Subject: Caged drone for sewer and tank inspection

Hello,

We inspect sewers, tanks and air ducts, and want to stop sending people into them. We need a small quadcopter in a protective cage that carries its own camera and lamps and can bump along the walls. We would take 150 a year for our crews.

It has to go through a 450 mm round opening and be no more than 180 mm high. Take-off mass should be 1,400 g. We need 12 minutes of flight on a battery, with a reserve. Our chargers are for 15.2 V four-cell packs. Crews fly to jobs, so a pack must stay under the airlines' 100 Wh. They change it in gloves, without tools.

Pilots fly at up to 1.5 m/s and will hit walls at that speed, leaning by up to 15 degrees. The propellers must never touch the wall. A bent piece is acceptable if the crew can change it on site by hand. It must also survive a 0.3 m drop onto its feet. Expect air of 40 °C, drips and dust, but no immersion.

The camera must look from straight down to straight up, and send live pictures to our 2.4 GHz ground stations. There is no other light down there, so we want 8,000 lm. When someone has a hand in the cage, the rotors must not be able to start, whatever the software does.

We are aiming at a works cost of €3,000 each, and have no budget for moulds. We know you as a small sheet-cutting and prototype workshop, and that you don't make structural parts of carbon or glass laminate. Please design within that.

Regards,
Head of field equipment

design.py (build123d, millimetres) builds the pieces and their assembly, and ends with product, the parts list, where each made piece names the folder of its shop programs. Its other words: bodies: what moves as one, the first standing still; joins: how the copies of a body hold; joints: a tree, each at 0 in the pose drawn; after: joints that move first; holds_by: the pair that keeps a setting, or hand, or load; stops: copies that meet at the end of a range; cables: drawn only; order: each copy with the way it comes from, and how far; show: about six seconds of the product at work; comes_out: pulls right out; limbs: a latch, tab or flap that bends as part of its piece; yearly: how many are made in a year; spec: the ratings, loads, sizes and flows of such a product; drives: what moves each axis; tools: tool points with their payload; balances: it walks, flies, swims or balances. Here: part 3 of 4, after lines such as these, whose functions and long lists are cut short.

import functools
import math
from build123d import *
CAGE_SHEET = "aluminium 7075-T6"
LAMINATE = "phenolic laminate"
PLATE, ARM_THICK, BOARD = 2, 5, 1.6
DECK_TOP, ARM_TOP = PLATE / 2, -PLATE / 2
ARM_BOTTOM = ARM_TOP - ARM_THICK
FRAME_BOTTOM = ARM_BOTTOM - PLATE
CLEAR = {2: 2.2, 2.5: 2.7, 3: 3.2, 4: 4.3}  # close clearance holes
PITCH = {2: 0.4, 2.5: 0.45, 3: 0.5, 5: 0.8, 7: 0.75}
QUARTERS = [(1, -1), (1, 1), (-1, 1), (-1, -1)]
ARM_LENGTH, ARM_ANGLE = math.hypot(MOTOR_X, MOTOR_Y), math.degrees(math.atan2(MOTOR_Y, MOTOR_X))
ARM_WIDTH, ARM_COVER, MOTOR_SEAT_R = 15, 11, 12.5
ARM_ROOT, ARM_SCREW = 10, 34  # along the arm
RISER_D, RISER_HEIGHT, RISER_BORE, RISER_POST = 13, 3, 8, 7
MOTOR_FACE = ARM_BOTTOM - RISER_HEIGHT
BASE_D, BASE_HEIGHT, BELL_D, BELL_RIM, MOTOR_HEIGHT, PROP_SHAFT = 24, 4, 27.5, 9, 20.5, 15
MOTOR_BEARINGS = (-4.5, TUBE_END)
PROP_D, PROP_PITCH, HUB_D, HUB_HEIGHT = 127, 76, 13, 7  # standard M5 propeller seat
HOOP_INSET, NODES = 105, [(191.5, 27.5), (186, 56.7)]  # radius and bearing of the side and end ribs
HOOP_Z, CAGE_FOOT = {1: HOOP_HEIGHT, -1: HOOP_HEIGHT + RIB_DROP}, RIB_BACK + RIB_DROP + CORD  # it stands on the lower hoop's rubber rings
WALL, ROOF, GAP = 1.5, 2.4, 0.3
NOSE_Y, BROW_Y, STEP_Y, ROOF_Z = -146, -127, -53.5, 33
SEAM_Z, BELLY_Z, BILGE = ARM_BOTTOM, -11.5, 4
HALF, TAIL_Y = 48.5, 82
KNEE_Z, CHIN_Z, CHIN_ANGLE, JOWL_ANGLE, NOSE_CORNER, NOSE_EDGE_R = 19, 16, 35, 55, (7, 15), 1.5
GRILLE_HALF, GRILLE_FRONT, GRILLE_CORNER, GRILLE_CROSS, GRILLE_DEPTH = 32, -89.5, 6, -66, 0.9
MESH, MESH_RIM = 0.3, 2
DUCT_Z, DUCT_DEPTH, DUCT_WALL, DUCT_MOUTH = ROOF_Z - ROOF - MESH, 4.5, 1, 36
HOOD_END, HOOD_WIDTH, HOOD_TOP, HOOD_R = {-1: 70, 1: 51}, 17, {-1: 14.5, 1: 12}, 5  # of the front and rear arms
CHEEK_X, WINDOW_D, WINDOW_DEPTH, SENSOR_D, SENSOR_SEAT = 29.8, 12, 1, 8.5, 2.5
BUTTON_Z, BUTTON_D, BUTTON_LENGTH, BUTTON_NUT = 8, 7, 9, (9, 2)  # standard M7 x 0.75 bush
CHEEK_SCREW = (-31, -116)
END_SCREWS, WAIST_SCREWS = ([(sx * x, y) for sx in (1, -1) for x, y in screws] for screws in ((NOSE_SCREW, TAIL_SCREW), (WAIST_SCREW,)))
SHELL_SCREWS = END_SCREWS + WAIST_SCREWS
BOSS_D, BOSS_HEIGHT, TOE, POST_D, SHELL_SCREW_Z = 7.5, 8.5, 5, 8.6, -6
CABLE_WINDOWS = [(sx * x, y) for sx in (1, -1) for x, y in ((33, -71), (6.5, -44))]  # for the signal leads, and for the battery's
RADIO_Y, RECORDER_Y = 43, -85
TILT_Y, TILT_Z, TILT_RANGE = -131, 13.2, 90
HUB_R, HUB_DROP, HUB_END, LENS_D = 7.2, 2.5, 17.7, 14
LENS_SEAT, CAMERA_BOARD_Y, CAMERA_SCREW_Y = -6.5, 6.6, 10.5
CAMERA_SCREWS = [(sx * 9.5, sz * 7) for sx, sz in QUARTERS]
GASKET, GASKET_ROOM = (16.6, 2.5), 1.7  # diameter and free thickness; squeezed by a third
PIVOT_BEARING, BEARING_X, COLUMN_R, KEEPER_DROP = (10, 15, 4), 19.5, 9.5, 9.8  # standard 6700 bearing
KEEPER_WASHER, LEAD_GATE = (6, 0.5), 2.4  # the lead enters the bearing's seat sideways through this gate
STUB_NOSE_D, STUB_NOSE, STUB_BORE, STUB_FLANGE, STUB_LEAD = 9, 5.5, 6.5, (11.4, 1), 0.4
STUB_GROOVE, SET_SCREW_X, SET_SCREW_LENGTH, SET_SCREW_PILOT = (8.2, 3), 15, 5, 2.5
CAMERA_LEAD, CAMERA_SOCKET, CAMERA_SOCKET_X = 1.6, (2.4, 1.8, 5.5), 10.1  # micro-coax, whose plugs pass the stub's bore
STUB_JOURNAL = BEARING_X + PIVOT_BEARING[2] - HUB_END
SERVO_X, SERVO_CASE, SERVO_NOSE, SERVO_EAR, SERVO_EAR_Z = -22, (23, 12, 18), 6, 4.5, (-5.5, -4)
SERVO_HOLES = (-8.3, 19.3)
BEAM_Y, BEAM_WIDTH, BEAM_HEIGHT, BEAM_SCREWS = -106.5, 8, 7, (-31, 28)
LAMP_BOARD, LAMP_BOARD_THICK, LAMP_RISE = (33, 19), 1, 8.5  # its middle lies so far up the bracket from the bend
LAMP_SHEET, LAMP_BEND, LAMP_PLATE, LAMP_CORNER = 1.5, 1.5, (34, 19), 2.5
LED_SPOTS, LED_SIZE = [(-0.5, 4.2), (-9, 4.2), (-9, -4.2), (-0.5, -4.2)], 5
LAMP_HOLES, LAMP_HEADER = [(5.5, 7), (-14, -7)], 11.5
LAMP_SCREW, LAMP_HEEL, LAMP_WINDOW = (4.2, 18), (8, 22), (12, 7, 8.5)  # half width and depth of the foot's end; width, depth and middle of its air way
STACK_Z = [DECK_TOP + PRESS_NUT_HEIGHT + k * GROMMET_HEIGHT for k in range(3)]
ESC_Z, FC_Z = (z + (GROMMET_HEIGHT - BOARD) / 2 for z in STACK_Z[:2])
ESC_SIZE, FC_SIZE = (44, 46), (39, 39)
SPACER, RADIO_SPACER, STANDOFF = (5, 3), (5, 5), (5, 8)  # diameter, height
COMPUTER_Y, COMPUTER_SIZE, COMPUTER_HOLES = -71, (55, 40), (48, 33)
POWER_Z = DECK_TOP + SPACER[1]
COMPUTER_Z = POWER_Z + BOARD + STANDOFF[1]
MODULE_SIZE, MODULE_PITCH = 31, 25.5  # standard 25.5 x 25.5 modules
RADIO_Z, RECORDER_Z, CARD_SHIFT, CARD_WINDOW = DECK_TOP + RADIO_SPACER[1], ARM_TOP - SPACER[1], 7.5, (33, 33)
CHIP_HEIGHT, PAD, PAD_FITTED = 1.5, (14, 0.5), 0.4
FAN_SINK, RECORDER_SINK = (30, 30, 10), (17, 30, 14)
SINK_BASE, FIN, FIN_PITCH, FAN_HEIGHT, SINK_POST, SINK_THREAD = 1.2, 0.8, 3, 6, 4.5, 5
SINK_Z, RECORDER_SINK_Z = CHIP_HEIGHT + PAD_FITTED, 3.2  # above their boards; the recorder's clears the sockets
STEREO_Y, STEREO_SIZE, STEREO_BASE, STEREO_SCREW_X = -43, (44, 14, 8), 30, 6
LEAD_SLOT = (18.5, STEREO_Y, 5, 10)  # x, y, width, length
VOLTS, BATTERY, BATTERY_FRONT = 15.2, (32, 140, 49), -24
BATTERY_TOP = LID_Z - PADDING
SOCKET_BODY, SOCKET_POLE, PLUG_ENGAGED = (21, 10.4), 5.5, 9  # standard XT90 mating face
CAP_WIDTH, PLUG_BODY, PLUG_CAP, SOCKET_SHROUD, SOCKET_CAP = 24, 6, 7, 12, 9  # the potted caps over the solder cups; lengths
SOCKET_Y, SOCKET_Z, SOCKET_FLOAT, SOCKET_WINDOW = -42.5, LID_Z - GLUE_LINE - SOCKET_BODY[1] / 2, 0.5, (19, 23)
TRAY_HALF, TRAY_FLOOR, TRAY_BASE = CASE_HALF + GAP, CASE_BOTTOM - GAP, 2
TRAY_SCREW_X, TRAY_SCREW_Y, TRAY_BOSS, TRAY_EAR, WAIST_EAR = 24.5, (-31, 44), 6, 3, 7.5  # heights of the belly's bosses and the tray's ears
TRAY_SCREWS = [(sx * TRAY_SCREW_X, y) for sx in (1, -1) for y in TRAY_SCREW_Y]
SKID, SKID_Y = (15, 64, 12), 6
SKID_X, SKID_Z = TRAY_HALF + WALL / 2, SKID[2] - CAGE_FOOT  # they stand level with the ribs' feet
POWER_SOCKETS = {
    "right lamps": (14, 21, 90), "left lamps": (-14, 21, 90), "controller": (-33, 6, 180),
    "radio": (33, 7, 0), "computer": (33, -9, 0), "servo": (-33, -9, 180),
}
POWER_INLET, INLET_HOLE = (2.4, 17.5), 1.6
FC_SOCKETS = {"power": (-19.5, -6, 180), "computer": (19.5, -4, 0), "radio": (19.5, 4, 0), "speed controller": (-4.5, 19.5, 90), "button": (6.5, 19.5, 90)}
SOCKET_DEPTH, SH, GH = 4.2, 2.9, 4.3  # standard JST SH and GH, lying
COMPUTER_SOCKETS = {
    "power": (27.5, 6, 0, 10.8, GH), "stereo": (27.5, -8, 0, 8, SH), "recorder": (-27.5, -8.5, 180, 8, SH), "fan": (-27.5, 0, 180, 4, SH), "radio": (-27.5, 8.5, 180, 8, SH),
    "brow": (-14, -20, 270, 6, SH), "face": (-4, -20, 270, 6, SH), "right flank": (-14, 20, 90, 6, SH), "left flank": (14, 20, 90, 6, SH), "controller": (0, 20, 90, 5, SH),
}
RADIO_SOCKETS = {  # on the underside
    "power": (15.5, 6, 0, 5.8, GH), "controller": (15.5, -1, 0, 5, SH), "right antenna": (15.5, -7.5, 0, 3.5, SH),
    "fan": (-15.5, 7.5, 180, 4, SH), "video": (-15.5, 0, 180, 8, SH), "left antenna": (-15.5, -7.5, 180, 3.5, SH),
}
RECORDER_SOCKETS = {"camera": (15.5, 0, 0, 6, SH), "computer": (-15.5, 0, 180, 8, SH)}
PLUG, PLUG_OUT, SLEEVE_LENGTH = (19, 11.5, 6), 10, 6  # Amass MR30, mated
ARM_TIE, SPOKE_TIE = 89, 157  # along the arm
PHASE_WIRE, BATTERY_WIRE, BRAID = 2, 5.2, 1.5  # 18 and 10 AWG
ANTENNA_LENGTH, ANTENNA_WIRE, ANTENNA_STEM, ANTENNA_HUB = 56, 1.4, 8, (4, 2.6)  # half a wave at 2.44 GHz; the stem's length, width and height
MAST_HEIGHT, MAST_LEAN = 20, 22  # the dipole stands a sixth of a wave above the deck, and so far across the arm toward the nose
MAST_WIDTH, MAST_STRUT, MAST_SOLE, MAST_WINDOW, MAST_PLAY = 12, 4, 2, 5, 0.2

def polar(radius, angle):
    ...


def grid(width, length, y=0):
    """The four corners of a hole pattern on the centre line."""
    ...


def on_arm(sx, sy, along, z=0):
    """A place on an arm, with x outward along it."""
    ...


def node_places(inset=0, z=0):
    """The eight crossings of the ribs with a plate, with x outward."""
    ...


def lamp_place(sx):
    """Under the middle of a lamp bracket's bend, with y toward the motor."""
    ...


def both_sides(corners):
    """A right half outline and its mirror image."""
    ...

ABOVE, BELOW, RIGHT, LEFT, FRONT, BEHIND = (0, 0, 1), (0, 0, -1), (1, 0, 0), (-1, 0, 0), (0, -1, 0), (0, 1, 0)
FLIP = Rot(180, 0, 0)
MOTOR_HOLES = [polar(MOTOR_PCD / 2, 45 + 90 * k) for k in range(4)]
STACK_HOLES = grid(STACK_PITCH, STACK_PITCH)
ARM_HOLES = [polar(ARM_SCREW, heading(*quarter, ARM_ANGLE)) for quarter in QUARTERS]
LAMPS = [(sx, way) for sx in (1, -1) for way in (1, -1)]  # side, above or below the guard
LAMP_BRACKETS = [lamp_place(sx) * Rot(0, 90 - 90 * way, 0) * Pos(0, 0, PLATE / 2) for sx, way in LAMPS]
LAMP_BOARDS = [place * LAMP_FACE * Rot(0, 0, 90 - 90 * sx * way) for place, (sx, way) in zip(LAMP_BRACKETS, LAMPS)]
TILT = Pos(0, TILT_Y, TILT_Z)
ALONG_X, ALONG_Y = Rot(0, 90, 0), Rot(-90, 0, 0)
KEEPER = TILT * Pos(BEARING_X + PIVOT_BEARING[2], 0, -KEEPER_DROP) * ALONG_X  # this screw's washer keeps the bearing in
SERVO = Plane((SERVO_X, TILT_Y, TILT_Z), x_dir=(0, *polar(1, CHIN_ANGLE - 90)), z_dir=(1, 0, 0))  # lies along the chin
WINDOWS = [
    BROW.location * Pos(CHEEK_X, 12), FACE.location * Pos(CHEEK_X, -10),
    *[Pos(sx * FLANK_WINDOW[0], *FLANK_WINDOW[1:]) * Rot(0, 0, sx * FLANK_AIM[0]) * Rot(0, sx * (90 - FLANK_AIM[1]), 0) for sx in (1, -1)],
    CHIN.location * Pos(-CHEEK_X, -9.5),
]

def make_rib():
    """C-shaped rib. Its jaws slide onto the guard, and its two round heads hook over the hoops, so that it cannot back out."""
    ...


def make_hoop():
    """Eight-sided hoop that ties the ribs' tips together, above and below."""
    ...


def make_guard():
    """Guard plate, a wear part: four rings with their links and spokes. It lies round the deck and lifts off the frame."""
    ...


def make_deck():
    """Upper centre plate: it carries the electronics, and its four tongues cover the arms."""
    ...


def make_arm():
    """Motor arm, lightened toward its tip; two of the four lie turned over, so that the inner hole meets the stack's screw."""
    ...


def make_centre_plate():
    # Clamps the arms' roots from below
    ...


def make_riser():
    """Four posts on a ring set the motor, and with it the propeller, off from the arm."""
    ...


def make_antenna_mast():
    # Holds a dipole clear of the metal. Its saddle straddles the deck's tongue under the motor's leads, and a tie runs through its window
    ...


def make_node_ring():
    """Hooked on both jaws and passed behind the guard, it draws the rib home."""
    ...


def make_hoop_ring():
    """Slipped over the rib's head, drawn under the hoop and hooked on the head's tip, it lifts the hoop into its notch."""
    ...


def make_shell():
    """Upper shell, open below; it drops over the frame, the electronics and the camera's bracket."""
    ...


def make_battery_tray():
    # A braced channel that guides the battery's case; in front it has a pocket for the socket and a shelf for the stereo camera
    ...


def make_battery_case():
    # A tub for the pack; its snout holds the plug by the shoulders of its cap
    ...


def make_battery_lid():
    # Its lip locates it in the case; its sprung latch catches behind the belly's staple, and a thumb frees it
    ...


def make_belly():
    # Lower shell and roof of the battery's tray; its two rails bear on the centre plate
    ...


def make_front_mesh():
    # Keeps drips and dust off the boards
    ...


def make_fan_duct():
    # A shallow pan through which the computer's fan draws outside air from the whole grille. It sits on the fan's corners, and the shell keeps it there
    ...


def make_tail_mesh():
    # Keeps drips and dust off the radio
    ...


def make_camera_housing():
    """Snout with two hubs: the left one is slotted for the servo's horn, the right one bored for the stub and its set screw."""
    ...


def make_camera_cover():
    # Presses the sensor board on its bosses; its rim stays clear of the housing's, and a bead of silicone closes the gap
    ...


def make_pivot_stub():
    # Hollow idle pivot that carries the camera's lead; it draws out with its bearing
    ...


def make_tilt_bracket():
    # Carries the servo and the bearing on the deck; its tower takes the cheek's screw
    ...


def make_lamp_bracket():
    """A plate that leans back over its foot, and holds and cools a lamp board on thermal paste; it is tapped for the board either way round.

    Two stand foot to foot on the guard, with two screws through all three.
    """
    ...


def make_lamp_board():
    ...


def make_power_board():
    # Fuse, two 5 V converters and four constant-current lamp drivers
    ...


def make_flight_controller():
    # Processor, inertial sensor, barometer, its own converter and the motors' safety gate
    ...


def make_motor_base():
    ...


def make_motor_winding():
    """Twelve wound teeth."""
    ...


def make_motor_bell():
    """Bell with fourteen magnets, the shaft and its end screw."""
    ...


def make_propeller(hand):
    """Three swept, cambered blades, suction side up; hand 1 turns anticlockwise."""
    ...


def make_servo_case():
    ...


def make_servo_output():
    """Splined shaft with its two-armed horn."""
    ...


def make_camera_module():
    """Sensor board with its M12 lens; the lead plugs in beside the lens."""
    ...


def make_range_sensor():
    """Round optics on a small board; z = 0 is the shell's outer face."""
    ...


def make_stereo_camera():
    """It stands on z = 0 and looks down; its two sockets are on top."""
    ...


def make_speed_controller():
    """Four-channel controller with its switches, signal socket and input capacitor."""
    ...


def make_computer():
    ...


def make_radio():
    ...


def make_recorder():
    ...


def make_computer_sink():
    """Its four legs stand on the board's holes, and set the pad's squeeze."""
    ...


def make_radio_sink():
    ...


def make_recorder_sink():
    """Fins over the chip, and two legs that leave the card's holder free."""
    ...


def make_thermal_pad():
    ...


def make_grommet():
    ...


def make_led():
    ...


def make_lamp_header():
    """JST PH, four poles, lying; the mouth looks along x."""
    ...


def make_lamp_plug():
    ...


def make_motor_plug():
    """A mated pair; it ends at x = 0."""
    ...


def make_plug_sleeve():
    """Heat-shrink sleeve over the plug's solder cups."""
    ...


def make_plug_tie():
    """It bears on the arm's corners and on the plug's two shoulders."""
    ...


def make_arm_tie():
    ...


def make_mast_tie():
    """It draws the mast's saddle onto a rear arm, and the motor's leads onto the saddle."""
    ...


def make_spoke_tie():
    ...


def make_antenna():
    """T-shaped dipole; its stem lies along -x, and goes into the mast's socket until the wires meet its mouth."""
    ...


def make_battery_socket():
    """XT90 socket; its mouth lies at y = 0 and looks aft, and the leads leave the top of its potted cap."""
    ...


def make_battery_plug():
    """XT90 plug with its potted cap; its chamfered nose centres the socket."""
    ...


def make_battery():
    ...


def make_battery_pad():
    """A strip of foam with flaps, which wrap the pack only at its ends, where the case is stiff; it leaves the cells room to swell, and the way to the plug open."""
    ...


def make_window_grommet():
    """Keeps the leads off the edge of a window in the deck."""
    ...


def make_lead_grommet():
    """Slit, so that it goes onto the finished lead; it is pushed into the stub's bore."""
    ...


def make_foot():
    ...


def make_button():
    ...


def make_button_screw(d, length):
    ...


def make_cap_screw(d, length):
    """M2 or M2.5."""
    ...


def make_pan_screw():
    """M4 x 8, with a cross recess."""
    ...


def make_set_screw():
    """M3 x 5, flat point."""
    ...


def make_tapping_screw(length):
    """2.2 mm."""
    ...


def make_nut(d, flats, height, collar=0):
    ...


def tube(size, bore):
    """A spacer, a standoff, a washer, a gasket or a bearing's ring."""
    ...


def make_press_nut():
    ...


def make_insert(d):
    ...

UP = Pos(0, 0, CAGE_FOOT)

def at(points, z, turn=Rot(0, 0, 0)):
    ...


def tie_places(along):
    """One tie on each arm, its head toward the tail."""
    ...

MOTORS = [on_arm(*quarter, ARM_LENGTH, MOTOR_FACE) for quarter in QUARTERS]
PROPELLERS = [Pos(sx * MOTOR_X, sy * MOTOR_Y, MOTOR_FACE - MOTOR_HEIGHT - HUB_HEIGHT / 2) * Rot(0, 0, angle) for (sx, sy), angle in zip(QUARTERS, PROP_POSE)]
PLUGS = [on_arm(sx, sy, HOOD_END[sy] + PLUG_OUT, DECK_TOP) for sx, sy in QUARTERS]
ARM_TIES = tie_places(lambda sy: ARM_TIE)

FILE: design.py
MASTS = [place * Pos(0, 0, DECK_TOP) for place in ARM_TIES[1:3]]
FEED_ALONG = ARM_TIE + (MAST_WIDTH + ANTENNA_WIRE) / 2
ANTENNAS = [on_arm(sx, 1, FEED_ALONG, DECK_TOP + MAST_HEIGHT) * Pos(0, -sx * MAST_LEAN) for sx in (1, -1)]
HOOP_RINGS = [node * Rot(90 - 90 * way, 0, 0) for way, z in HOOP_Z.items() for node in node_places(HOOP_INSET, way * z)]
COMPUTER_POSTS = grid(*COMPUTER_HOLES, COMPUTER_Y)
RADIO_POSTS, RECORDER_POSTS = grid(MODULE_PITCH, MODULE_PITCH, RADIO_Y), grid(MODULE_PITCH, MODULE_PITCH, RECORDER_Y)
LAMP_BOLTS = {
    way: [bracket * hole for bracket, (_, side) in zip(LAMP_BRACKETS, LAMPS) if side == way for hole in at(both_sides([LAMP_SCREW]), LAMP_SHEET)] for way in (1, -1)}
BEAM_BOLTS = [(x, BEAM_Y) for x in BEAM_SCREWS]
MODULES = [Pos(0, COMPUTER_Y, COMPUTER_Z), Pos(0, RADIO_Y, RADIO_Z), Pos(0, RECORDER_Y, RECORDER_Z) * FLIP]
SINKS = [place * Pos(0, 0, BOARD) for place in MODULES]
PADS = [sink * Pos(0, y, CHIP_HEIGHT + (PAD_FITTED - PAD[1]) / 2) for sink, y in zip(SINKS, (0, 0, -CARD_SHIFT))]
MAIN_PLUG_PLACE, PACK = Pos(0, SOCKET_Y, SOCKET_Z), Pos(0, BATTERY_FRONT, BATTERY_TOP)

if __name__ == "__main__":
    rib, hoop, node_ring, hoop_ring, arm, riser = make_rib(), make_hoop(), make_node_ring(), make_hoop_ring(), make_arm(), make_riser()
    base, winding, bell, motor_bearing = make_motor_base(), make_motor_winding(), make_motor_bell(), tube((9, 4), 4)
    propeller = {hand: make_propeller(hand) for hand in (1, -1)}
    lamp_bracket, lamp_board, led, header, lamp_plug = make_lamp_bracket(), make_lamp_board(), make_led(), make_lamp_header(), make_lamp_plug()
    spacer, standoff, grommet, pad, sensor = tube(SPACER, CLEAR[2.5]), tube(STANDOFF, 2.5), make_grommet(), make_thermal_pad(), make_range_sensor()
    plug, sleeve, plug_tie, arm_tie, spoke_tie, antenna = make_motor_plug(), make_plug_sleeve(), make_plug_tie(), make_arm_tie(), make_spoke_tie(), make_antenna()
    m3 = {length: make_button_screw(3, length) for length in (6, 8, 12, 14, 25, 30)}
    m25 = {length: make_button_screw(2.5, length) for length in (8, 10)}
    m2 = {length: make_cap_screw(2, length) for length in (4, 6, 10, 12)}
    radio_spacer, foot, mast, mast_tie = tube(RADIO_SPACER, CLEAR[2.5]), make_foot(), make_antenna_mast(), make_mast_tie()
    tapping = {length: make_tapping_screw(length) for length in (4.5, 6.5, 9.5)}
    nut = {2.5: make_nut(2.5, 5, 2, 0.75), 3: make_nut(3, 5.5, 2.4, 1.6), 5: make_nut(5, 8, 4.7, 1.5)}
    press_nut, insert, window_grommet = make_press_nut(), make_insert(3), make_window_grommet()
    bore, outside, width = PIVOT_BEARING
    assembly = Compound(children=[
        UP * make_deck(),  # Deck-1
        UP * make_guard(),  # Guard plate-1
        *[UP * node * Rot(90, 0, 0) * rib for node in node_places()],  # Rib
        *[UP * Pos(0, 0, way * z) * hoop for way, z in HOOP_Z.items()],  # Hoop
        *[UP * node * node_ring for node in node_places()],  # Node ring
        *[UP * place * hoop_ring for place in HOOP_RINGS],  # Hoop ring
        *[UP * on_arm(sx, sy, 0, ARM_TOP - ARM_THICK / 2) * Rot(90 - 90 * sx * sy, 0, 0) * arm for sx, sy in QUARTERS],  # Arm
        UP * Pos(0, 0, ARM_BOTTOM - PLATE / 2) * make_centre_plate(),  # Centre plate-1
        *[UP * place * press_nut for place in at(STACK_HOLES + ARM_HOLES, DECK_TOP)],  # Press nut
        *[UP * place * window_grommet for place in at(CABLE_WINDOWS, 0)],  # Window grommet
        *[UP * place * m3[12] for place in at(ARM_HOLES, FRAME_BOTTOM, FLIP)],  # Arm screw
        *[UP * place * m3[30] for place in at(STACK_HOLES, FRAME_BOTTOM, FLIP)],  # Stack screw
        *[UP * motor * Pos(0, 0, RISER_HEIGHT / 2) * riser for motor in MOTORS],  # Motor riser
        *[UP * motor * base for motor in MOTORS],  # Motor base
        *[UP * motor * winding for motor in MOTORS],  # Motor stator
        *[UP * motor * Pos(0, 0, z) * motor_bearing for motor in MOTORS for z in MOTOR_BEARINGS],  # Motor bearing
        *[UP * motor * bell for motor in MOTORS],  # Motor bell
        *[UP * motor * place * m3[14] for motor in MOTORS for place in at(MOTOR_HOLES, DECK_TOP - MOTOR_FACE)],  # Motor screw
        *[UP * place * propeller[-1] for place in PROPELLERS[0::2]],  # Clockwise propeller
        *[UP * place * propeller[1] for place in PROPELLERS[1::2]],  # Anticlockwise propeller
        *[UP * place * Pos(0, 0, -HUB_HEIGHT / 2) * FLIP * nut[5] for place in PROPELLERS],  # Propeller nut
        *[UP * place * grommet for z in STACK_Z[:2] for place in at(STACK_HOLES, z)],  # Grommet
        UP * Pos(0, 0, ESC_Z) * make_speed_controller(),  # Speed controller-1
        UP * Pos(0, 0, FC_Z) * make_flight_controller(),  # Flight controller-1
        *[UP * place * nut[3] for place in at(STACK_HOLES, STACK_Z[2])],  # Stack nut
        *[UP * place * spacer for place in at(COMPUTER_POSTS, DECK_TOP) + at(RECORDER_POSTS, RECORDER_Z)],  # Spacer
        *[UP * place * radio_spacer for place in at(RADIO_POSTS, DECK_TOP)],  # Radio spacer
        UP * Pos(0, COMPUTER_Y, POWER_Z) * make_power_board(),  # Power board-1
        *[UP * place * standoff for place in at(COMPUTER_POSTS, POWER_Z + BOARD)],  # Standoff
        *[UP * place * m25[10] for place in at(COMPUTER_POSTS, ARM_TOP, FLIP)],  # Power board screw
        UP * MODULES[0] * make_computer(),  # Computer-1
        UP * SINKS[0] * make_computer_sink(),  # Computer sink-1
        *[UP * place * m25[8] for place in at(COMPUTER_POSTS, COMPUTER_Z + BOARD + SINK_Z + SINK_BASE)],  # Computer screw
        UP * MODULES[1] * make_radio(),  # Radio-1
        UP * SINKS[1] * make_radio_sink(),  # Radio sink-1
        *[UP * place * pad for place in PADS],  # Thermal pad
        *[UP * place * m2[12] for place in at(RADIO_POSTS, ARM_TOP, FLIP)],  # Radio screw
        UP * MODULES[2] * make_recorder(),  # Recorder-1
        UP * SINKS[2] * make_recorder_sink(),  # Recorder sink-1
        *[UP * place * m2[10] for place in at(RECORDER_POSTS, DECK_TOP)],  # Recorder screw
        UP * Pos(0, STEREO_Y, TRAY_FLOOR) * make_stereo_camera(),  # Stereo camera-1
        *[UP * place * m2[6] for place in at(both_sides([(STEREO_SCREW_X, STEREO_Y)]), TRAY_FLOOR - TRAY_BASE, FLIP)],  # Stereo screw
        UP * MAIN_PLUG_PLACE * make_battery_socket(),  # Battery socket-1
        UP * make_tilt_bracket(),  # Tilt bracket-1
        *[UP * place * insert for place in at(BEAM_BOLTS, DECK_TOP, FLIP) + at(SHELL_SCREWS, DECK_TOP, FLIP) + at(TRAY_SCREWS, BELLY_Z - TRAY_BOSS, FLIP)],  # Insert
        UP * Pos(*CHEEK_SCREW, ROOF_Z - ROOF) * make_insert(4),  # Cheek insert-1
        *[UP * place * m3[6] for place in at(BEAM_BOLTS, ARM_TOP, FLIP)],  # Bracket screw
        UP * SERVO.location * make_servo_case(),  # Servo case-1
        UP * SERVO.location * Rot(0, 0, -CHIN_ANGLE) * make_servo_output(),  # Servo output-1
        *[UP * SERVO.location * Pos(x, 0, SERVO_EAR_Z[0]) * FLIP * tapping[6.5] for x in SERVO_HOLES],  # Servo screw
        UP * TILT * Pos(BEARING_X, 0, 0) * ALONG_X * tube((outside, width), 12.1),  # Pivot bearing outer ring-1
        UP * TILT * Pos(BEARING_X, 0, 0) * ALONG_X * tube((12, width), bore),  # Pivot bearing inner ring-1
        UP * TILT * Pos(HUB_END, 0, 0) * ALONG_X * make_pivot_stub(),  # Pivot stub-1
        UP * KEEPER * tube(KEEPER_WASHER, CLEAR[2.5]),  # Bearing washer-1
        UP * KEEPER * Pos(0, 0, KEEPER_WASHER[1]) * tapping[4.5],  # Bearing screw-1
        UP * TILT * Pos(SET_SCREW_X, 0, -STUB_GROOVE[0] / 2 - SET_SCREW_LENGTH) * FLIP * make_set_screw(),  # Stub screw-1
        UP * TILT * Pos(HUB_END + STUB_JOURNAL + STUB_FLANGE[1], 0, 0) * ALONG_X * make_lead_grommet(),  # Lead grommet-1
        UP * TILT * make_camera_housing(),  # Camera housing-1
        UP * TILT * make_camera_module(),  # Camera module-1
        UP * TILT * Pos(0, LENS_SEAT + (GASKET_ROOM - GASKET[1]) / 2, 0) * ALONG_Y * tube(GASKET, LENS_D),  # Lens seal-1
        UP * TILT * make_camera_cover(),  # Camera cover-1
        *[UP * TILT * Pos(x, CAMERA_SCREW_Y, z) * ALONG_Y * tapping[9.5] for x, z in CAMERA_SCREWS],  # Camera screw
        UP * make_shell(),  # Shell-1
        UP * Pos(0, GRILLE_FRONT - MESH_RIM, ROOF_Z - ROOF) * make_front_mesh(),  # Front mesh-1
        UP * Pos(0, 0, DUCT_Z) * make_fan_duct(),  # Fan duct-1
        UP * make_tail_mesh(),  # Tail mesh-1
        *[UP * window * sensor for window in WINDOWS],  # Range sensor
        UP * Pos(0, TAIL_Y, BUTTON_Z) * ALONG_Y * make_button(),  # Arming button-1
        UP * Pos(0, TAIL_Y - WALL - BUTTON_NUT[1], BUTTON_Z) * ALONG_Y * make_nut(BUTTON_D, *BUTTON_NUT),  # Button nut-1
        UP * Pos(*CHEEK_SCREW, ROOF_Z) * make_pan_screw(),  # Cheek screw-1
        UP * make_belly(),  # Belly-1
        UP * make_battery_tray(),  # Battery tray-1
        *[UP * place * m3[8] for place in at(TRAY_SCREWS, BELLY_Z - TRAY_BOSS - TRAY_EAR, FLIP)],  # Tray screw
        *[UP * place * foot for place in at(both_sides([(SKID_X, SKID_Y)]), SKID_Z)],  # Skid foot
        *[UP * place * m3[12] for place in at(END_SCREWS, SHELL_SCREW_Z, FLIP)],  # Shell screw
        *[UP * place * m3[25] for place in at(WAIST_SCREWS, BELLY_Z - WAIST_EAR, FLIP)],  # Waist screw
        UP * make_battery_case(),  # Battery case-1
        UP * PACK * make_battery(),  # Battery-1
        UP * PACK * make_battery_pad(),  # Battery pad-1
        UP * MAIN_PLUG_PLACE * make_battery_plug(),  # Battery plug-1
        UP * make_battery_lid(),  # Battery lid-1
        *[UP * place * lamp_bracket for place in LAMP_BRACKETS],  # Lamp bracket
        *[UP * place * m25[10] for place in LAMP_BOLTS[1]],  # Lamp screw
        *[UP * place * nut[2.5] for place in LAMP_BOLTS[-1]],  # Lamp nut
        *[UP * place * lamp_board for place in LAMP_BOARDS],  # Lamp board
        *[UP * board * place * led for board in LAMP_BOARDS for place in at(LED_SPOTS, LAMP_BOARD_THICK)],  # LED
        *[UP * board * Pos(LAMP_HEADER, 0, LAMP_BOARD_THICK) * header for board in LAMP_BOARDS],  # Lamp header
        *[UP * board * Pos(LAMP_HEADER, 0, LAMP_BOARD_THICK) * lamp_plug for board in LAMP_BOARDS],  # Lamp plug
        *[UP * board * place * m2[4] for board in LAMP_BOARDS for place in at(LAMP_HOLES, LAMP_BOARD_THICK)],  # Lamp board screw
        *[UP * place * plug for place in PLUGS],  # Motor plug
        *[UP * place * sleeve for place in PLUGS],  # Plug sleeve
        *[UP * place * plug_tie for place in tie_places(lambda sy: HOOD_END[sy] + PLUG_OUT - 2.5)],  # Plug tie
        *[UP * place * arm_tie for place in ARM_TIES[0::3]],  # Arm tie
        *[UP * place * mast_tie for place in ARM_TIES[1:3]],  # Mast tie
        *[UP * place * spoke_tie for place in tie_places(lambda sy: SPOKE_TIE)[0::3]],  # Spoke tie
        *[UP * place * mast for place in MASTS],  # Antenna mast
        *[UP * place * antenna for place in ANTENNAS],  # Antenna
    ])


# The harness

def lead(d, colour, *stations):
    """A cable through stations (point, direction), on the frame unless a body is named third."""
    return {"d": d, "finish": f"{colour} rubber", "through": [
        [body[0] if body else "frame", [round(v, 2) for v in (UP * Pos(*point)).position], [round(v, 3) for v in Vector(*way).normalized()]]
        for point, way, *body in stations]}


def ribbon(d, colours, *stations):
    """Wires side by side along the same stations."""
    aside = lambda way: Vector(*way).cross(Vector(*ABOVE)).normalized() * d
    return [lead(d, colour, *[(tuple(Vector(*point) + aside(way) * (k - (len(colours) - 1) / 2)), way) for point, way in stations]) for k, colour in enumerate(colours)]


def placed(place, *stations, flip=(1, 1, 1)):
    """Stations given in a place's own frame, mirrored there by flip."""
    turn = lambda v: Pos(*[a * b for a, b in zip(v, flip)])
    return [(tuple((place * turn(point)).position), tuple((place * turn(way)).position - place.position)) for point, way in stations]


def along_arm(sx, sy, *stations):
    """Stations given as along the arm, across it toward the tail, and height."""
    return placed(on_arm(sx, sy, 0), *stations, flip=(1, sx, 1))


def mirrored(sx, *stations, sy=1):
    return placed(Pos(), *stations, flip=(sx, sy, 1))


def mouth(sockets, y, z, name, way=1):
    """The station at a socket of a board that lies at y, leaving it (1) or entering it (-1)."""
    u, v, angle, *_ = sockets[name]
    return (u, y + v, z), (*polar(way, angle), 0)


power = functools.partial(mouth, POWER_SOCKETS, COMPUTER_Y, POWER_Z + BOARD + GH / 2)
controller = functools.partial(mouth, FC_SOCKETS, 0, FC_Z + BOARD + SH / 2)
computer = functools.partial(mouth, COMPUTER_SOCKETS, COMPUTER_Y, COMPUTER_Z + BOARD + SH / 2)

radio = functools.partial(mouth, RADIO_SOCKETS, RADIO_Y, RADIO_Z - SH / 2)
recorder = functools.partial(mouth, RECORDER_SOCKETS, RECORDER_Y, RECORDER_Z - BOARD - SH / 2)


def phase_leads(sx, sy):
    """Three wires from the speed controller to the plug, and three from there round the arm to the motor."""
    end, middle, under, leads = HOOD_END[sy] + PLUG_OUT, DECK_TOP + PLUG[2] / 2, MOTOR_FACE - BASE_HEIGHT / 2, []
    for k in -1, 0, 1:
        pole, lane, pad = 3 * k, (PHASE_WIRE + 0.1) * k, (ESC_SIZE[0] / 2 - 1.5, 6.5 + 3.5 * k * sy, ESC_Z + BOARD + PHASE_WIRE / 2)
        rise = along_arm(sx, sy, ((end - PLUG[0], pole, middle), LEFT), ((ARM_SCREW - 1, pole - 2 * sy, 7.3), (-1, -0.5 * sy, 0.3)))
        leads.append(lead(PHASE_WIRE, "black", *rise, *mirrored(sx, (pad, (-0.4, -1, 0)), sy=sy)))
        turn, side = ARM_TIE + 10.5 - lane, ARM_WIDTH / 2 + 1
        leads.append(lead(PHASE_WIRE, "black", *along_arm(
            sx, sy, ((end, pole, middle), RIGHT), ((end + SLEEVE_LENGTH, lane, middle), RIGHT), ((ARM_TIE + 1.5, lane, middle), RIGHT), ((turn, side + 1.5, middle), BEHIND),
            ((turn, side + 9, (middle + under) / 2), BELOW), ((turn - 1, side + 1.5, under), FRONT), ((ARM_LENGTH - BASE_D / 2, -lane, under), RIGHT))))
    return leads


def over_plug(sx, sy, across):
    """The way out of the shell over a motor plug, along the arm and between the motor's screws."""
    end, high, low = HOOD_END[sy] + PLUG_OUT, DECK_TOP + PLUG[2] + 1.1, DECK_TOP + 1.1
    return along_arm(sx, sy, *[((along, across, z), RIGHT) for along, z in (
        (end - PLUG[0], high), (end, high), (ARM_TIE, 7), (ARM_TIE + 11, 6.4), (ARM_LENGTH - 6, low), (ARM_LENGTH + 10, low))])


def lamp_leads(sx):
    """A pair of 24 AWG wires to the upper lamp board, and a pair to the lower one."""
    (x, y, z), way = power("right lamps")
    plug = (LAMP_BOARDS[0] * Pos(LAMP_HEADER + 6.5, 0, LAMP_BOARD_THICK + 2.8))
    a, b, height = (lamp_place(1).inverse() * plug).position
    ends = {
        -1: [((20.5, 21, 6), (0.5, -1, 0.6)), ((a + 6.5, b + 6, height - 1), (0, -1, 0.3)), ((a, b, height), LEFT)],
        1: [((26, 22, 1.5), (0.7, -0.7, -0.7)), ((a + 8, b + 8, 3 - height), (-0.2, -1, -0.8)), ((a, b, -height), LEFT)],
    }
    return [wire for lane in (-1, 1) for wire in ribbon(
        1, ("black", "black"), *mirrored(sx, ((x - 2 * lane, y, z + 0.7), way), ((26 - lane, -34 + lane, 9.8), (1, 0.35, 0)), ((38 + lane / 2, -34.8 + lane, 9), (1, -0.7, -0.1))),
        *over_plug(sx, -1, lane), *along_arm(sx, -1, ((SPOKE_TIE + 1.5, lane, DECK_TOP + 1.3), RIGHT)), *placed(lamp_place(sx), *ends[lane], flip=(sx, 1, 1)))]


def harness():
    back, stereo = -SENSOR_SEAT - 1.8, TRAY_FLOOR + STEREO_SIZE[2] + SOCKET_DEPTH
    pad, cap = (7.3, 1.5 - ESC_SIZE[1] / 2, ESC_Z + BOARD + BATTERY_WIRE / 2), (SOCKET_POLE, SOCKET_Y - SOCKET_SHROUD - SOCKET_CAP / 2, BELLY_Z - SOCKET_FLOAT)
    esc, (slot_x, slot_y, *_) = FC_SOCKETS["speed controller"][0], LEAD_SLOT
    leads = [cable for quarter in QUARTERS for cable in phase_leads(*quarter)]
    for sx, colour, flank, window in (1, "red", "right flank", WINDOWS[2]), (-1, "black", "left flank", WINDOWS[3]):
        leads += lamp_leads(sx)
        # Pack to its plug, a flat copper braid 8 wide; socket to speed controller, 10 AWG; from there to the power board, 20 AWG
        leads.append(lead(BRAID, colour, *[((sx * SOCKET_POLE, y, z), FRONT, "battery") for y, z in ((BATTERY_FRONT, SOCKET_Z - 1), (SOCKET_Y + PLUG_BODY + PLUG_CAP, SOCKET_Z))]))
        leads.append(lead(BATTERY_WIRE, colour, *mirrored(sx, (cap, (0, 0.6, 0.8)), ((*CABLE_WINDOWS[1], 2), (0.03, 0.8, 0.6)), (pad, BEHIND))))
        leads.append(lead(1.6, colour, *mirrored(
            sx, ((pad[0] + 3.4, pad[1], ESC_Z + BOARD + 0.8), FRONT), ((10.5, -29, 11), (-0.3, -1, 0.6)), ((4, -41, 13), (-0.4, -1, -0.1)), ((POWER_INLET[0], -47.5, 11.6), (0, -1, -0.1)),
            ((POWER_INLET[0], COMPUTER_Y + POWER_INLET[1], POWER_Z + BOARD), BELOW))))
        # Radio to antenna
        leads.append(lead(1.1, "black", *mirrored(sx, radio("right antenna"), ((22, 31, 7.5), (0.6, -0.7, 0.35))), *over_plug(sx, 1, 0)[:2],
                          *along_arm(sx, 1, *[((along, -MAST_LEAN, DECK_TOP + MAST_HEIGHT), RIGHT) for along in (ARM_TIE - MAST_WIDTH / 2, FEED_ALONG - ANTENNA_STEM)])))
        # Flank sensor to computer. Every lead of the shell has a loop, and plugs in while the shell is 50 above its place.
        leads.append(lead(1, "white", *placed(window, ((0, 0, back), BELOW)),
                          *mirrored(sx, ((27, -11, 15), (-0.3, 0.4, 1)), ((14, -2, 25 + sx), LEFT), ((-8, -16, 25 + sx), (-0.4, -1, 0))), computer(flank, -1)))
    return leads + [
        # Flight controller to speed controller (battery and signals), power board, computer, radio and arming button
        lead(0.8, "white", controller("speed controller"), ((esc, 25, 12.3), BELOW), ((esc, ESC_SIZE[1] / 2 - 2, ESC_Z + BOARD + SH / 2), FRONT)),
        lead(1.2, "white", controller("power"), ((-25, -13, 16), (-0.2, -1, 0)), ((-37.5, -46, 14), (-0.2, -1, -0.1)), ((-40, -58, 10), (0, -1, -0.4)), power("controller", -1)),
        lead(1.2, "white", controller("computer"), ((24.5, -10, 17), FRONT), ((20, -25, 19), (-1, -0.9, 0.1)), ((5, -36, 19.5), (-1, -1, 0)), computer("controller", -1)),
        lead(1.2, "white", controller("radio"), ((25, 10, 16), BEHIND), ((23, 32, 13), (0, 1, -0.6)), ((21.5, 39, 8), (-0.3, 0.8, -0.8)), radio("controller", -1)),
        lead(1.2, "red", ((0, TAIL_Y - BUTTON_LENGTH, BUTTON_Z), FRONT), ((9, 64, 12), (1, -0.6, 0.3)), ((19, 52, 14), FRONT), ((19, 28, 20), (0, -1, 0.4)),
             ((8, 10, 25), LEFT), ((-3, 18, 24), BEHIND), ((2, 26, 21), (1, 0, -0.5)), controller("button", -1)),
        # Power board to computer, radio and servo; the boards to their fans
        *[lead(0.9, "red" if pole < 3 else "black", *placed(Pos(0, 1.25 * (pole - 2.5)), power("computer"), ((41, -73, 12.2), (0, 0.8, 0.6)), computer("power", -1))) for pole in range(6)],
        *ribbon(1, ("red", "black"), power("radio"), ((40, -57, 10.5), (0, 1, 0.5)), ((31, -28, 13.2), (-0.3, 1, 0)), ((24.5, 2, 12.5), BEHIND), ((20, 28, 12), BEHIND),
                ((21.5, 43, 7), (0, 1, -0.5)), radio("power", -1)),
        *ribbon(0.8, ("white", "red", "black"), *placed(SERVO.location, ((2, SERVO_CASE[1] / 2, 2 - SERVO_CASE[2]), BEHIND)), ((-38.5, -111, 17), (0, 1, -0.2)),
                ((-39.5, -97, 13), (-0.1, 1, -0.2)), ((-40, -86, 9.5), (0, 1, -0.3)), power("servo", -1)),
        *[lead(0.8, colour, *placed(Pos(0, pole), *stations)) for colour, pole in (("red", 0.5), ("black", -0.5)) for stations in (
            [((-FAN_SINK[0] / 2, COMPUTER_Y, 24), LEFT), ((-27.5, COMPUTER_Y, 24), LEFT), ((-31.2, COMPUTER_Y, 20.3), BELOW), computer("fan", -1)],
            [((-FAN_SINK[0] / 2, RADIO_Y + 7.5, 14.5), LEFT), ((-20.3, RADIO_Y + 7.5, 9.5), BELOW), radio("fan", -1)])],
        # Video: camera through its pivot to the recorder, recorder and stereo camera to the computer, computer to radio
        lead(CAMERA_LEAD, "black", ((CAMERA_SOCKET_X, TILT_Y + CAMERA_BOARD_Y - CAMERA_SOCKET[1], TILT_Z), FRONT, "camera"), ((SET_SCREW_X, TILT_Y, TILT_Z), RIGHT, "camera"),
             ((HUB_END + STUB_JOURNAL + 2, TILT_Y, TILT_Z), RIGHT, "camera"), ((32.5, -124, 11), (0, 1, -0.6)),
             ((33.5, -116, -1), (0, 0.5, -1)), ((33.5, -104, -7.5), BEHIND), recorder("camera", -1)),
        lead(1.2, "white", recorder("computer"), ((-29, COMPUTER_Y - 8, -6.3), (-1, 0.8, 0.2)), ((-35.3, COMPUTER_Y - 2, 1), ABOVE), ((-35.3, COMPUTER_Y - 4.5, 10), (0, -0.5, 1)), computer("recorder", -1)),
        lead(1.2, "white", ((slot_x, STEREO_Y, stereo), ABOVE), ((slot_x, slot_y + 2, -16), ABOVE), ((slot_x + 3, slot_y - 6, -7.5), (0.6, -1, 0)), ((31, -63, -6.5), (0.6, -1, 0.2)),
             ((35.3, COMPUTER_Y, 1), ABOVE), ((35.3, COMPUTER_Y - 3, 10), (0, -0.5, 1)), computer("stereo", -1)),
        lead(1.2, "white", computer("radio"), ((-33.5, -55, 18), BEHIND), ((-25.5, -8, 12), (0.1, 1, 0)), ((-20, 28, 12), BEHIND), ((-21.5, 38, 7.5), (0, 1, -0.6)), radio("video", -1)),
        # The right cheek's two sensors to the computer; the chin's, along the belly, to the stereo camera
        lead(1, "white", *placed(WINDOWS[0], ((2, 0, back), BELOW)), ((31, -121, 19), BEHIND), ((18, -106, 22), LEFT), ((-13, -109, 25), LEFT), ((-21, -102, 22), (0.2, 1, -0.4)), computer("brow", -1)),
        lead(1, "white", *placed(WINDOWS[1], ((3, 0, back), BELOW)), ((37.5, -122, 10), BEHIND), ((26, -104, 14), (-1, 0.2, 0.1)), ((-2, -107, 17), LEFT), ((-9, -101, 18), (0.2, 1, 0)), computer("face", -1)),
        lead(1, "white", *placed(WINDOWS[4], ((-3, -4.8, back + 0.9), FRONT), ((-3, -15, back + 1.2), FRONT)), ((-33, -118, -8.7), BEHIND), ((-33, -85, -8.7), BEHIND),
             ((-slot_x - 3, slot_y - 6, -8), (0.5, 1, 0)), ((-slot_x, slot_y + 2, -16), BELOW), ((-slot_x, STEREO_Y, stereo), BELOW)),
    ]


# The product

def copies(name, first, last=None):
    """The names of copies first to last, or 1 to first."""
    first, last = (first, last) if last else (1, first)
    return [f"{name}-{k}" for k in range(first, last + 1)]


def put(names, way, travel):
    return {"put": [names] if isinstance(names, str) else names, "from": list(way), "travel": travel}


def axis_of(place, way=(0, 0, 1)):
    return list((place * Pos(*way)).position - place.position)


def tapped(d, points, top, depth):
    return [{"male": False, "d": d, "pitch": PITCH[d], "from": [x, y, top], "to": [x, y, top - depth]} for x, y in points]


def made(name, material, finish, **more):
    return {name: {"folder": name.lower().replace(" ", "_"), "material": material, "finish": finish, **more}}


def bought(name, finish, material, grams, **more):
    return {"bought": name, "finish": finish, "material": material, "grams": grams, **more}


def black(standard):
    return {"bought": standard, "finish": "blackened steel"}


CARBON, NYLON, ORANGE, ANODISED = "#24252a plastic", "#2f3034 plastic", "#f0701a plastic", "black anodised"
MOTOR = f"brushless outrunner motor 2207, 1950 rpm/V, {VOLTS} V, 35 A peak"
SERVO_UNIT = "metal-geared micro servo 5 V, 0.2 N m, 270 degrees, with horn"
MAIN_PLUG = "XT90-S anti-spark connector pair 90 A, 130 A for 10 s, with potted caps"
PIVOT_UNIT = "sealed ball bearing 6700-2RS, 10 x 15 x 4"
SINK_TAPS = tapped(2, grid(MODULE_PITCH, MODULE_PITCH), SINK_THREAD, SINK_THREAD)
CABLE_TIE = bought("cable tie 2.5 x 100", "black plastic", "PA6", 0.2, flexible=True)
PROPELLER_COPIES = ["Clockwise propeller-1", "Anticlockwise propeller-1", "Clockwise propeller-2", "Anticlockwise propeller-2"]

pieces = {
    **made("Deck", LAMINATE, CARBON), **made("Arm", CAGE_SHEET, ANODISED), **made("Centre plate", CAGE_SHEET, ANODISED), **made("Motor riser", LAMINATE, CARBON),
    **made("Guard plate", CAGE_SHEET, ANODISED), **made("Rib", CAGE_SHEET, ANODISED), **made("Hoop", CAGE_SHEET, ANODISED),
    **made("Shell", "PA12", NYLON), **made("Belly", "PA12", NYLON), **made("Battery tray", "PA12", NYLON), **made("Tilt bracket", "PA12", NYLON),
    **made("Battery case", "PA12", NYLON), **made("Battery lid", "PA12", NYLON), **made("Fan duct", "PA12", NYLON), **made("Antenna mast", "PA12", NYLON),
    **made("Camera housing", "PA12", ORANGE), **made("Camera cover", "PA12", ORANGE),
    **made("Pivot stub", "aluminium 6061-T6", "aluminium"),
    **made("Lamp bracket", "aluminium 5052-H32", ANODISED),
    **made("Lamp board", "FR4", "black plastic"), **made("Power board", "FR4", "green plastic"), **made("Flight controller", "FR4", "green plastic"),
    "Motor base": bought(MOTOR, "#17171a paint", "aluminium 7075-T6", 5, threads=tapped(3, MOTOR_HOLES, 0, BASE_HEIGHT)),
    "Motor stator": bought(MOTOR, "copper", "copper", 14),
    "Motor bearing": bought(MOTOR, "steel", "bearing steel 100Cr6", 1),
    "Motor bell": bought(MOTOR, "#82736b paint", "steel C45", 13, threads=[
        {"male": True, "d": 5, "pitch": PITCH[5], "from": [0, 0, 1 - MOTOR_HEIGHT - HUB_HEIGHT], "to": [0, 0, -MOTOR_HEIGHT - PROP_SHAFT]}]),
    "Clockwise propeller": bought("three-blade propeller 127 x 76, clockwise", "#b9bbbe plastic", "PC", 4),
    "Anticlockwise propeller": bought("three-blade propeller 127 x 76, anticlockwise", "#b9bbbe plastic", "PC", 4),
    "Speed controller": bought(f"four-channel brushless speed controller 45 A, {VOLTS} V, limited to 30 A a channel, with current sensor and 470 uF capacitor", "black plastic", "FR4", 19),
    "Computer": bought("vision computer board 5 V 6 W", "green plastic", "FR4", 18),
    "Radio": bought(f"video and control radio board 2.4 GHz, {VOLTS} V 4 W", "green plastic", "FR4", 10),
    "Recorder": bought("4K recorder board with hinged microSD holder, 5 V 3 W", "green plastic", "FR4", 9),
    "Computer sink": bought("heat sink with fan 30 x 30 x 10 for a 48 x 33 module, 5 V 0.5 W, 4.5 K/W", "black plastic", "aluminium 6063-T6", 12),
    "Radio sink": bought("heat sink with fan 30 x 30 x 10 for a 25.5 module, 5 V 0.5 W, 4.5 K/W", "black plastic", "aluminium 6063-T6", 11, threads=SINK_TAPS),
    "Recorder sink": bought("finned heat sink 30 x 17 x 14 for a 25.5 module", ANODISED, "aluminium 6063-T6", 8, threads=SINK_TAPS),
    "Thermal pad": bought("thermal gap pad 14 x 14 x 0.5, 6 W/mK, adhesive on one side", "grey rubber", "silicone", 0.3),
    "Front mesh": bought("self-adhesive water-repellent filter mesh 68 x 38", "black fabric", "fabric", 0.3),
    "Tail mesh": bought("self-adhesive water-repellent filter mesh 36 x 40", "black fabric", "fabric", 0.1),
    "Stereo camera": bought("stereo camera module 5 V 1 W, with a port for a range sensor", "black plastic", "ABS", 12, threads=tapped(2, both_sides([(STEREO_SCREW_X, 0)]), 4.5, 4.5)),
    "Camera module": bought("camera module 1/2.3 inch 12 MP with M12 lens 1.9 mm, 5 V 1.2 W", "#10141c plastic", "ABS", 10),
    "Range sensor": bought("optical range sensor module 3.3 V 0.2 W, with potted lead and plug", "aluminium", "aluminium 6061-T6", 1),
    "Servo case": bought(SERVO_UNIT, "black plastic", "PA6-GF30", 11),
    "Servo output": bought(SERVO_UNIT, "aluminium", "aluminium 6061-T6", 1.5),
    "Pivot bearing outer ring": bought(PIVOT_UNIT, "steel", "bearing steel 100Cr6", 1.1), "Pivot bearing inner ring": bought(PIVOT_UNIT, "steel", "bearing steel 100Cr6", 0.7),
    "Lens seal": bought("closed-cell foam gasket 14 x 16.6 x 2.5", "black rubber", "foam", 0.02),
    "Lead grommet": bought("slit silicone cable grommet 6.5 x 1.6", "black rubber", "silicone", 0.2),
    "Window grommet": bought("oval rubber grommet 9 x 20, for 2 mm plate", "black rubber", "rubber EPDM", 0.3),
    "Node ring": bought("rubber O-ring 10 x 1.5 NBR, as a lashing", "black rubber", "rubber NBR", 0.06),
    "Hoop ring": bought("rubber O-ring 14 x 1.5 NBR, as a lashing", "black rubber", "rubber NBR", 0.1),
    "Skid foot": bought("self-adhesive crash foam strip 15 x 12 x 64, expanded polypropylene 45 g/l", "black rubber", "foam", 0.6),
    "Grommet": bought("silicone damping grommet M3", "blue rubber", "silicone", 0.15),
    "Battery": bought(f"high-voltage lithium-polymer battery 4S {VOLTS} V 6500 mAh 99 Wh 25C with protection and balance board and thermistor", "black plastic", "PVC", 475),
    "Battery pad": bought("self-adhesive closed-cell foam sheet 2 mm", "black rubber", "foam", 2.5),
    "Battery socket": bought(MAIN_PLUG, "#e8b117 plastic", "PA6", 10),
    "Battery plug": bought(MAIN_PLUG, "#e8b117 plastic", "PA6", 7),
    "Motor plug": bought("MR30 three-pole connector pair 30 A", "#e8b117 plastic", "PA6", 2.5),
    "Plug sleeve": bought("glue-lined heat-shrink sleeve 9 mm", "black rubber", "TPE", 0.2),
    "Arming button": bought("sealed latching push button 7 mm, lit", "black plastic", "PA6", 1.5, threads=[
        {"male": True, "d": BUTTON_D, "pitch": PITCH[BUTTON_D], "from": [0, 0, 0], "to": [0, 0, -BUTTON_LENGTH]}]),
    "Button nut": bought("panel nut M7 x 0.75", "brass", "brass C360", 0.5, threads=tapped(BUTTON_D, [(0, 0)], BUTTON_NUT[1], BUTTON_NUT[1])),
    "Antenna": bought("T-shaped dipole antenna 2.4 GHz, with coax lead and U.FL plug", "black plastic", "PA6", 1.5),
    "LED": bought("white power LED 5050, 3 V 1.2 A", "#fbf2a8 plastic", "PPS-GF40", 0.1),
    "Lamp header": bought("JST PH four-pole connector pair", "#e4dcc2 plastic", "PA6", 0.5),
    "Lamp plug": bought("JST PH four-pole connector pair", "white plastic", "PA6", 0.4),
    "Spacer": bought("round aluminium spacer 5 x 2.7 x 3", "aluminium", "aluminium 6061-T6", 0.12),
    "Radio spacer": bought("round aluminium spacer 5 x 2.7 x 5", "aluminium", "aluminium 6061-T6", 0.2),
    "Standoff": bought("round aluminium standoff M2.5 x 8", "aluminium", "aluminium 6061-T6", 0.3, threads=tapped(2.5, [(0, 0)], STANDOFF[1], STANDOFF[1])),
    "Plug tie": CABLE_TIE, "Arm tie": CABLE_TIE, "Mast tie": CABLE_TIE, "Spoke tie": CABLE_TIE,
    # Machine screws that have no lock nut go in with thread locker
    "Arm screw": black("ISO7380 M3x12"), "Stack screw": black("ISO7380 M3x30"), "Motor screw": black("ISO7380 M3x14"),
    "Shell screw": black("ISO7380 M3x12"), "Waist screw": black("ISO7380 M3x25"), "Tray screw": black("ISO7380 M3x8"), "Bracket screw": black("ISO7380 M3x6"), "Cheek screw": black("ISO7045 M4x8"),
    "Power board screw": black("ISO7380 M2.5x10"), "Computer screw": black("ISO7380 M2.5x8"), "Lamp screw": black("ISO7380 M2.5x10"),
    "Radio screw": black("ISO4762 M2x12"), "Recorder screw": black("ISO4762 M2x10"),
    "Stereo screw": black("ISO4762 M2x6"), "Lamp board screw": black("ISO4762 M2x4"),
    "Stub screw": bought("set screw M3 x 5, which forms its thread in the nylon", "blackened steel", "alloy steel 42CrMo4", 0.2, threads=[
        {"male": True, "d": 3, "pitch": -PITCH[3], "from": [0, 0, 0], "to": [0, 0, -SET_SCREW_LENGTH]}]),
    "Servo screw": black("TAPPING 2.2x6.5"), "Camera screw": black("TAPPING 2.2x9.5"), "Bearing screw": black("TAPPING 2.2x4.5"), "Bearing washer": {"bought": "ISO7089 M2.5"},
    "Propeller nut": black("ISO7040 M5"), "Stack nut": {"bought": "ISO10511 M3"}, "Lamp nut": black("ISO10511 M2.5"), "Press nut": {"bought": "CLINCH M3"},
    "Insert": {"bought": "INSERT M3x4"}, "Cheek insert": {"bought": "INSERT M4x6"},
}

joins = [
    *[[nut, "Deck-1", "press"] for nut in copies("Press nut", 8)],  # broaching nuts, whose knurl cuts into the laminate
    # The knurled inserts are melted in
    *[[insert, "Tilt bracket-1", "press"] for insert in [*copies("Insert", 2), "Cheek insert-1"]],
    *[[insert, "Shell-1", "press"] for insert in copies("Insert", 3, 8)], *[[insert, "Belly-1", "press"] for insert in copies("Insert", 9, 12)],
    ["Pivot bearing inner ring-1", "Pivot stub-1", "press"], ["Lead grommet-1", "Pivot stub-1", "press"],
    ["Servo output-1", "Camera housing-1", "glue"],  # only the horn is bedded in epoxy; the servo's spline slides out of it
    ["Battery pad-1", "Battery-1", "glue"], ["Battery plug-1", "Battery case-1", "glue"], ["Battery lid-1", "Battery case-1", "glue"],
    *[[foot, "Battery tray-1", "glue"] for foot in copies("Skid foot", 2)],
    ["Front mesh-1", "Shell-1", "glue"], ["Tail mesh-1", "Shell-1", "glue"],
    *[[sensor, "Shell-1", "glue"] for sensor in copies("Range sensor", 4)], ["Range sensor-5", "Belly-1", "glue"],
    *[[f"Thermal pad-{k}", f"{board} sink-1", "glue"] for k, board in enumerate(("Computer", "Radio", "Recorder"), 1)],
    *[[led, f"Lamp board-{k // 4 + 1}", "solder"] for k, led in enumerate(copies("LED", 16))],
    *[[f"Lamp header-{k}", f"Lamp board-{k}", "solder"] for k in range(1, 5)],
    *[[f"Lamp plug-{k}", f"Lamp header-{k}", "press"] for k in range(1, 5)],  # plugged in by hand
    *[[f"Plug sleeve-{k}", f"Motor plug-{k}", "glue"] for k in range(1, 5)],
    *[[f"Plug tie-{k}", f"{piece}-{k}", "tie"] for k in range(1, 5) for piece in ("Motor plug", "Arm")],
    ["Arm tie-1", "Arm-1", "tie"], ["Arm tie-2", "Arm-4", "tie"],
    *[[tie, "Guard plate-1", "tie"] for tie in copies("Spoke tie", 2)],
    *[[f"Mast tie-{k}", piece, "tie"] for k in (1, 2) for piece in (f"Antenna mast-{k}", f"Arm-{k + 1}")],
    *[[f"Antenna-{k}", f"Antenna mast-{k}", "glue"] for k in (1, 2)],  # the stem is bedded in epoxy
    *[[f"Node ring-{k}", piece, "tie"] for k in range(1, 9) for piece in (f"Rib-{k}", "Guard plate-1")],
    *[[f"Hoop ring-{8 * side + k}", piece, "tie"] for side in (0, 1) for k in range(1, 9) for piece in (f"Rib-{k}", f"Hoop-{side + 1}")],
]

BATTERY_TRAVEL, LATCH_PRESSED = 220, 5  # until it is out of the cage; degrees
HOOPS, HOOP_GIVE = {"Hoop-1": 1, "Hoop-2": -1}, 6.5  # so far a hoop moves toward the guard to pass the ribs' heads

order = [
    # Frame
    put("Centre plate-1", ABOVE, 20), put(copies("Arm", 4), ABOVE, 20),
    {"group": "deck", "steps": [put("Deck-1", ABOVE, 10), put(copies("Press nut", 8), ABOVE, 10), put(copies("Window grommet", 4), ABOVE, 10)]}, put("@deck", ABOVE, 20),
    put(copies("Arm screw", 4), BELOW, 20), put(copies("Stack screw", 4), BELOW, 40),
    # Guard and motors
    put("Guard plate-1", ABOVE, 20), put(copies("Motor riser", 4), BELOW, 10),
    *[put([f"Motor base-{k}", f"Motor stator-{k}", f"Motor bell-{k}", *copies("Motor bearing", 2 * k - 1, 2 * k)], BELOW, 15) for k in range(1, 5)],
    put(copies("Motor screw", 16), ABOVE, 20),
    # The recorder hangs under the deck
    put(copies("Spacer", 5, 8), BELOW, 15), put("Recorder-1", BELOW, 15), put("Thermal pad-3", BELOW, 10), put("Recorder sink-1", BELOW, 15), put(copies("Recorder screw", 4), ABOVE, 15),
    # Controller stack
    {"group": "speed controller", "steps": [put("Speed controller-1", ABOVE, 10), put(copies("Grommet", 4), ABOVE, 10)]}, put("@speed controller", ABOVE, 30),
    {"group": "flight controller", "steps": [put("Flight controller-1", ABOVE, 10), put(copies("Grommet", 5, 8), ABOVE, 10)]}, put("@flight controller", ABOVE, 30),
    put(copies("Stack nut", 4), ABOVE, 10),
    # Power board, computer and radio
    put(copies("Power board screw", 4), BELOW, 20), put(copies("Spacer", 4), ABOVE, 15), put("Power board-1", ABOVE, 20), put(copies("Standoff", 4), ABOVE, 15),
    put("Computer-1", ABOVE, 20), put(copies("Radio spacer", 4), ABOVE, 15), put("Radio-1", ABOVE, 20),
    put(copies("Thermal pad", 2), ABOVE, 10), put(["Computer sink-1", "Radio sink-1"], ABOVE, 20),
    put(copies("Computer screw", 4), ABOVE, 20), put(copies("Radio screw", 4), BELOW, 25), put("Fan duct-1", ABOVE, 15),
    # Camera and tilt drive. The lead is plugged into the module and led out through the hub before the cover goes on.
    # It stays straight: as the camera slides in, it passes sideways through the column's gate, and the stub then goes over it.
    {"group": "camera", "steps": [
        put("Camera housing-1", FRONT, 10), put("Lens seal-1", BEHIND, 25), put("Camera module-1", BEHIND, 25), put("Camera cover-1", BEHIND, 10), put(copies("Camera screw", 4), BEHIND, 15)]},
    {"group": "pivot", "steps": [put("Pivot stub-1", RIGHT, 10), put(["Pivot bearing outer ring-1", "Pivot bearing inner ring-1"], LEFT, 15)]},
    {"group": "tilt unit", "steps": [
        put("Tilt bracket-1", ABOVE, 10), put(copies("Insert", 2), BELOW, 10), put("Cheek insert-1", ABOVE, 10),
        put("@camera", FRONT, 35), put("@pivot", RIGHT, 20), put("Bearing washer-1", RIGHT, 10), put("Bearing screw-1", RIGHT, 10),
        put("Stub screw-1", BELOW, 10), put("Lead grommet-1", RIGHT, 8), put(["Servo case-1", "Servo output-1"], LEFT, 30), put(copies("Servo screw", 2), LEFT, 25)]},
    put("@tilt unit", ABOVE, 50), put(copies("Bracket screw", 2), BELOW, 15),
    # Belly and tray shut the socket in between them. The frame is lowered onto them, and the socket's leads come up through the deck to the speed controller's pads.
    {"group": "tray", "steps": [
        put("Battery tray-1", BELOW, 10), {"put": ["Stereo camera-1"], "path": [[0, 0, 3], [0, -30, 0]]}, put(copies("Stereo screw", 2), BELOW, 10), put(copies("Skid foot", 2), BELOW, 10),
        put("Battery socket-1", ABOVE, 20)]},
    {"group": "belly", "steps": [
        put("Belly-1", BELOW, 10), put(copies("Insert", 9, 12), BELOW, 10), put("Range sensor-5", axis_of(WINDOWS[4], BELOW), 8),
        put("@tray", BELOW, 20), put(copies("Tray screw", 4), BELOW, 70)]},
    put("@belly", BELOW, 40),
    # Plugs and shell
    put(copies("Motor plug", 4), ABOVE, 15), put(copies("Plug sleeve", 4), ABOVE, 15),
    {"group": "shell", "steps": [
        put("Shell-1", ABOVE, 10), put(copies("Insert", 3, 8), BELOW, 15), put(["Front mesh-1", "Tail mesh-1"], BELOW, 40),
        *[{"put": [f"Range sensor-{k + 1}"], "path": [axis_of(window, (0, 0, -4)), [0, 0, -45]]} for k, window in enumerate(WINDOWS[:4])],
        put("Arming button-1", BEHIND, 15), {"put": ["Button nut-1"], "path": [[0, -9, 0], [0, 0, -30]]}]},
    put("@shell", ABOVE, 50), put("Cheek screw-1", ABOVE, 15), put(copies("Shell screw", 4), BELOW, 20), put(copies("Waist screw", 2), BELOW, 70),
    # Lamps, antennas and ties
    put(copies("Lamp bracket", 4)[0::2], ABOVE, 25), put(copies("Lamp bracket", 4)[1::2], BELOW, 25),
    put(copies("Lamp screw", 4), ABOVE, 30), put(copies("Lamp nut", 4), BELOW, 30),
    *[step for k, board in enumerate(LAMP_BOARDS, 1) for step in (
        {"group": f"lamp {k}", "steps": [
            put(f"Lamp board-{k}", axis_of(board), 5), put(copies("LED", 4 * k - 3, 4 * k), axis_of(board), 5),
            put(f"Lamp header-{k}", axis_of(board), 10), put(f"Lamp plug-{k}", axis_of(board, RIGHT), 10)]},
        put(f"@lamp {k}", axis_of(board), 15), put(copies("Lamp board screw", 2 * k - 1, 2 * k), axis_of(board), 12))],
    # Each antenna's lead is threaded through its mast, plug first; the saddle goes under the motor's leads before they are tied
    *[step for k, place in enumerate(ANTENNAS, 1) for step in (
        {"group": f"antenna {k}", "steps": [put(f"Antenna mast-{k}", ABOVE, 10), put(f"Antenna-{k}", axis_of(place, RIGHT), 12)]}, put(f"@antenna {k}", ABOVE, 10))],
    {"put": [*copies("Plug tie", 4), *copies("Arm tie", 2), *copies("Mast tie", 2), *copies("Spoke tie", 2)], "in_place": "tied"},
    # Propellers, cage and battery
    put(PROPELLER_COPIES, BELOW, 20), put(copies("Propeller nut", 4), BELOW, 15),
    # Each rib has its two hoop rings slipped over its heads beforehand; they are stretched and hooked last.
    # Both hoops are hooked into the first rib, and pressed toward the guard while the others slide on over them
    put("Rib-1", axis_of(node_places()[0], RIGHT), 130),
    *[{"put": [hoop], "path": [[0, 0, -way * HOOP_GIVE], axis_of(node_places()[0], (-2 * HOOP_GIVE, 0, 0)), [0, 0, way * 40]]} for hoop, way in HOOPS.items()],
    *[{**put(f"Rib-{k}", axis_of(node, RIGHT), 130), "aside": {hoop: [0, 0, -way * HOOP_GIVE] for hoop, way in HOOPS.items()}} for k, node in enumerate(node_places()[1:], 2)],
    {"put": [*copies("Node ring", 8), *copies("Hoop ring", 16)], "in_place": "tied"},
    {"group": "pack", "steps": [put("Battery-1", ABOVE, 10), {"put": ["Battery pad-1"], "in_place": "wound"}]},
    {"group": "battery", "steps": [put("Battery case-1", BELOW, 10), put("@pack", ABOVE, 60), put("Battery plug-1", ABOVE, 15), put("Battery lid-1", ABOVE, 10)]},
    put("@battery", BEHIND, BATTERY_TRAVEL),
]

product = {
    "name": "Caged inspection quadcopter",
    "yearly": 150,
    "pieces": pieces,
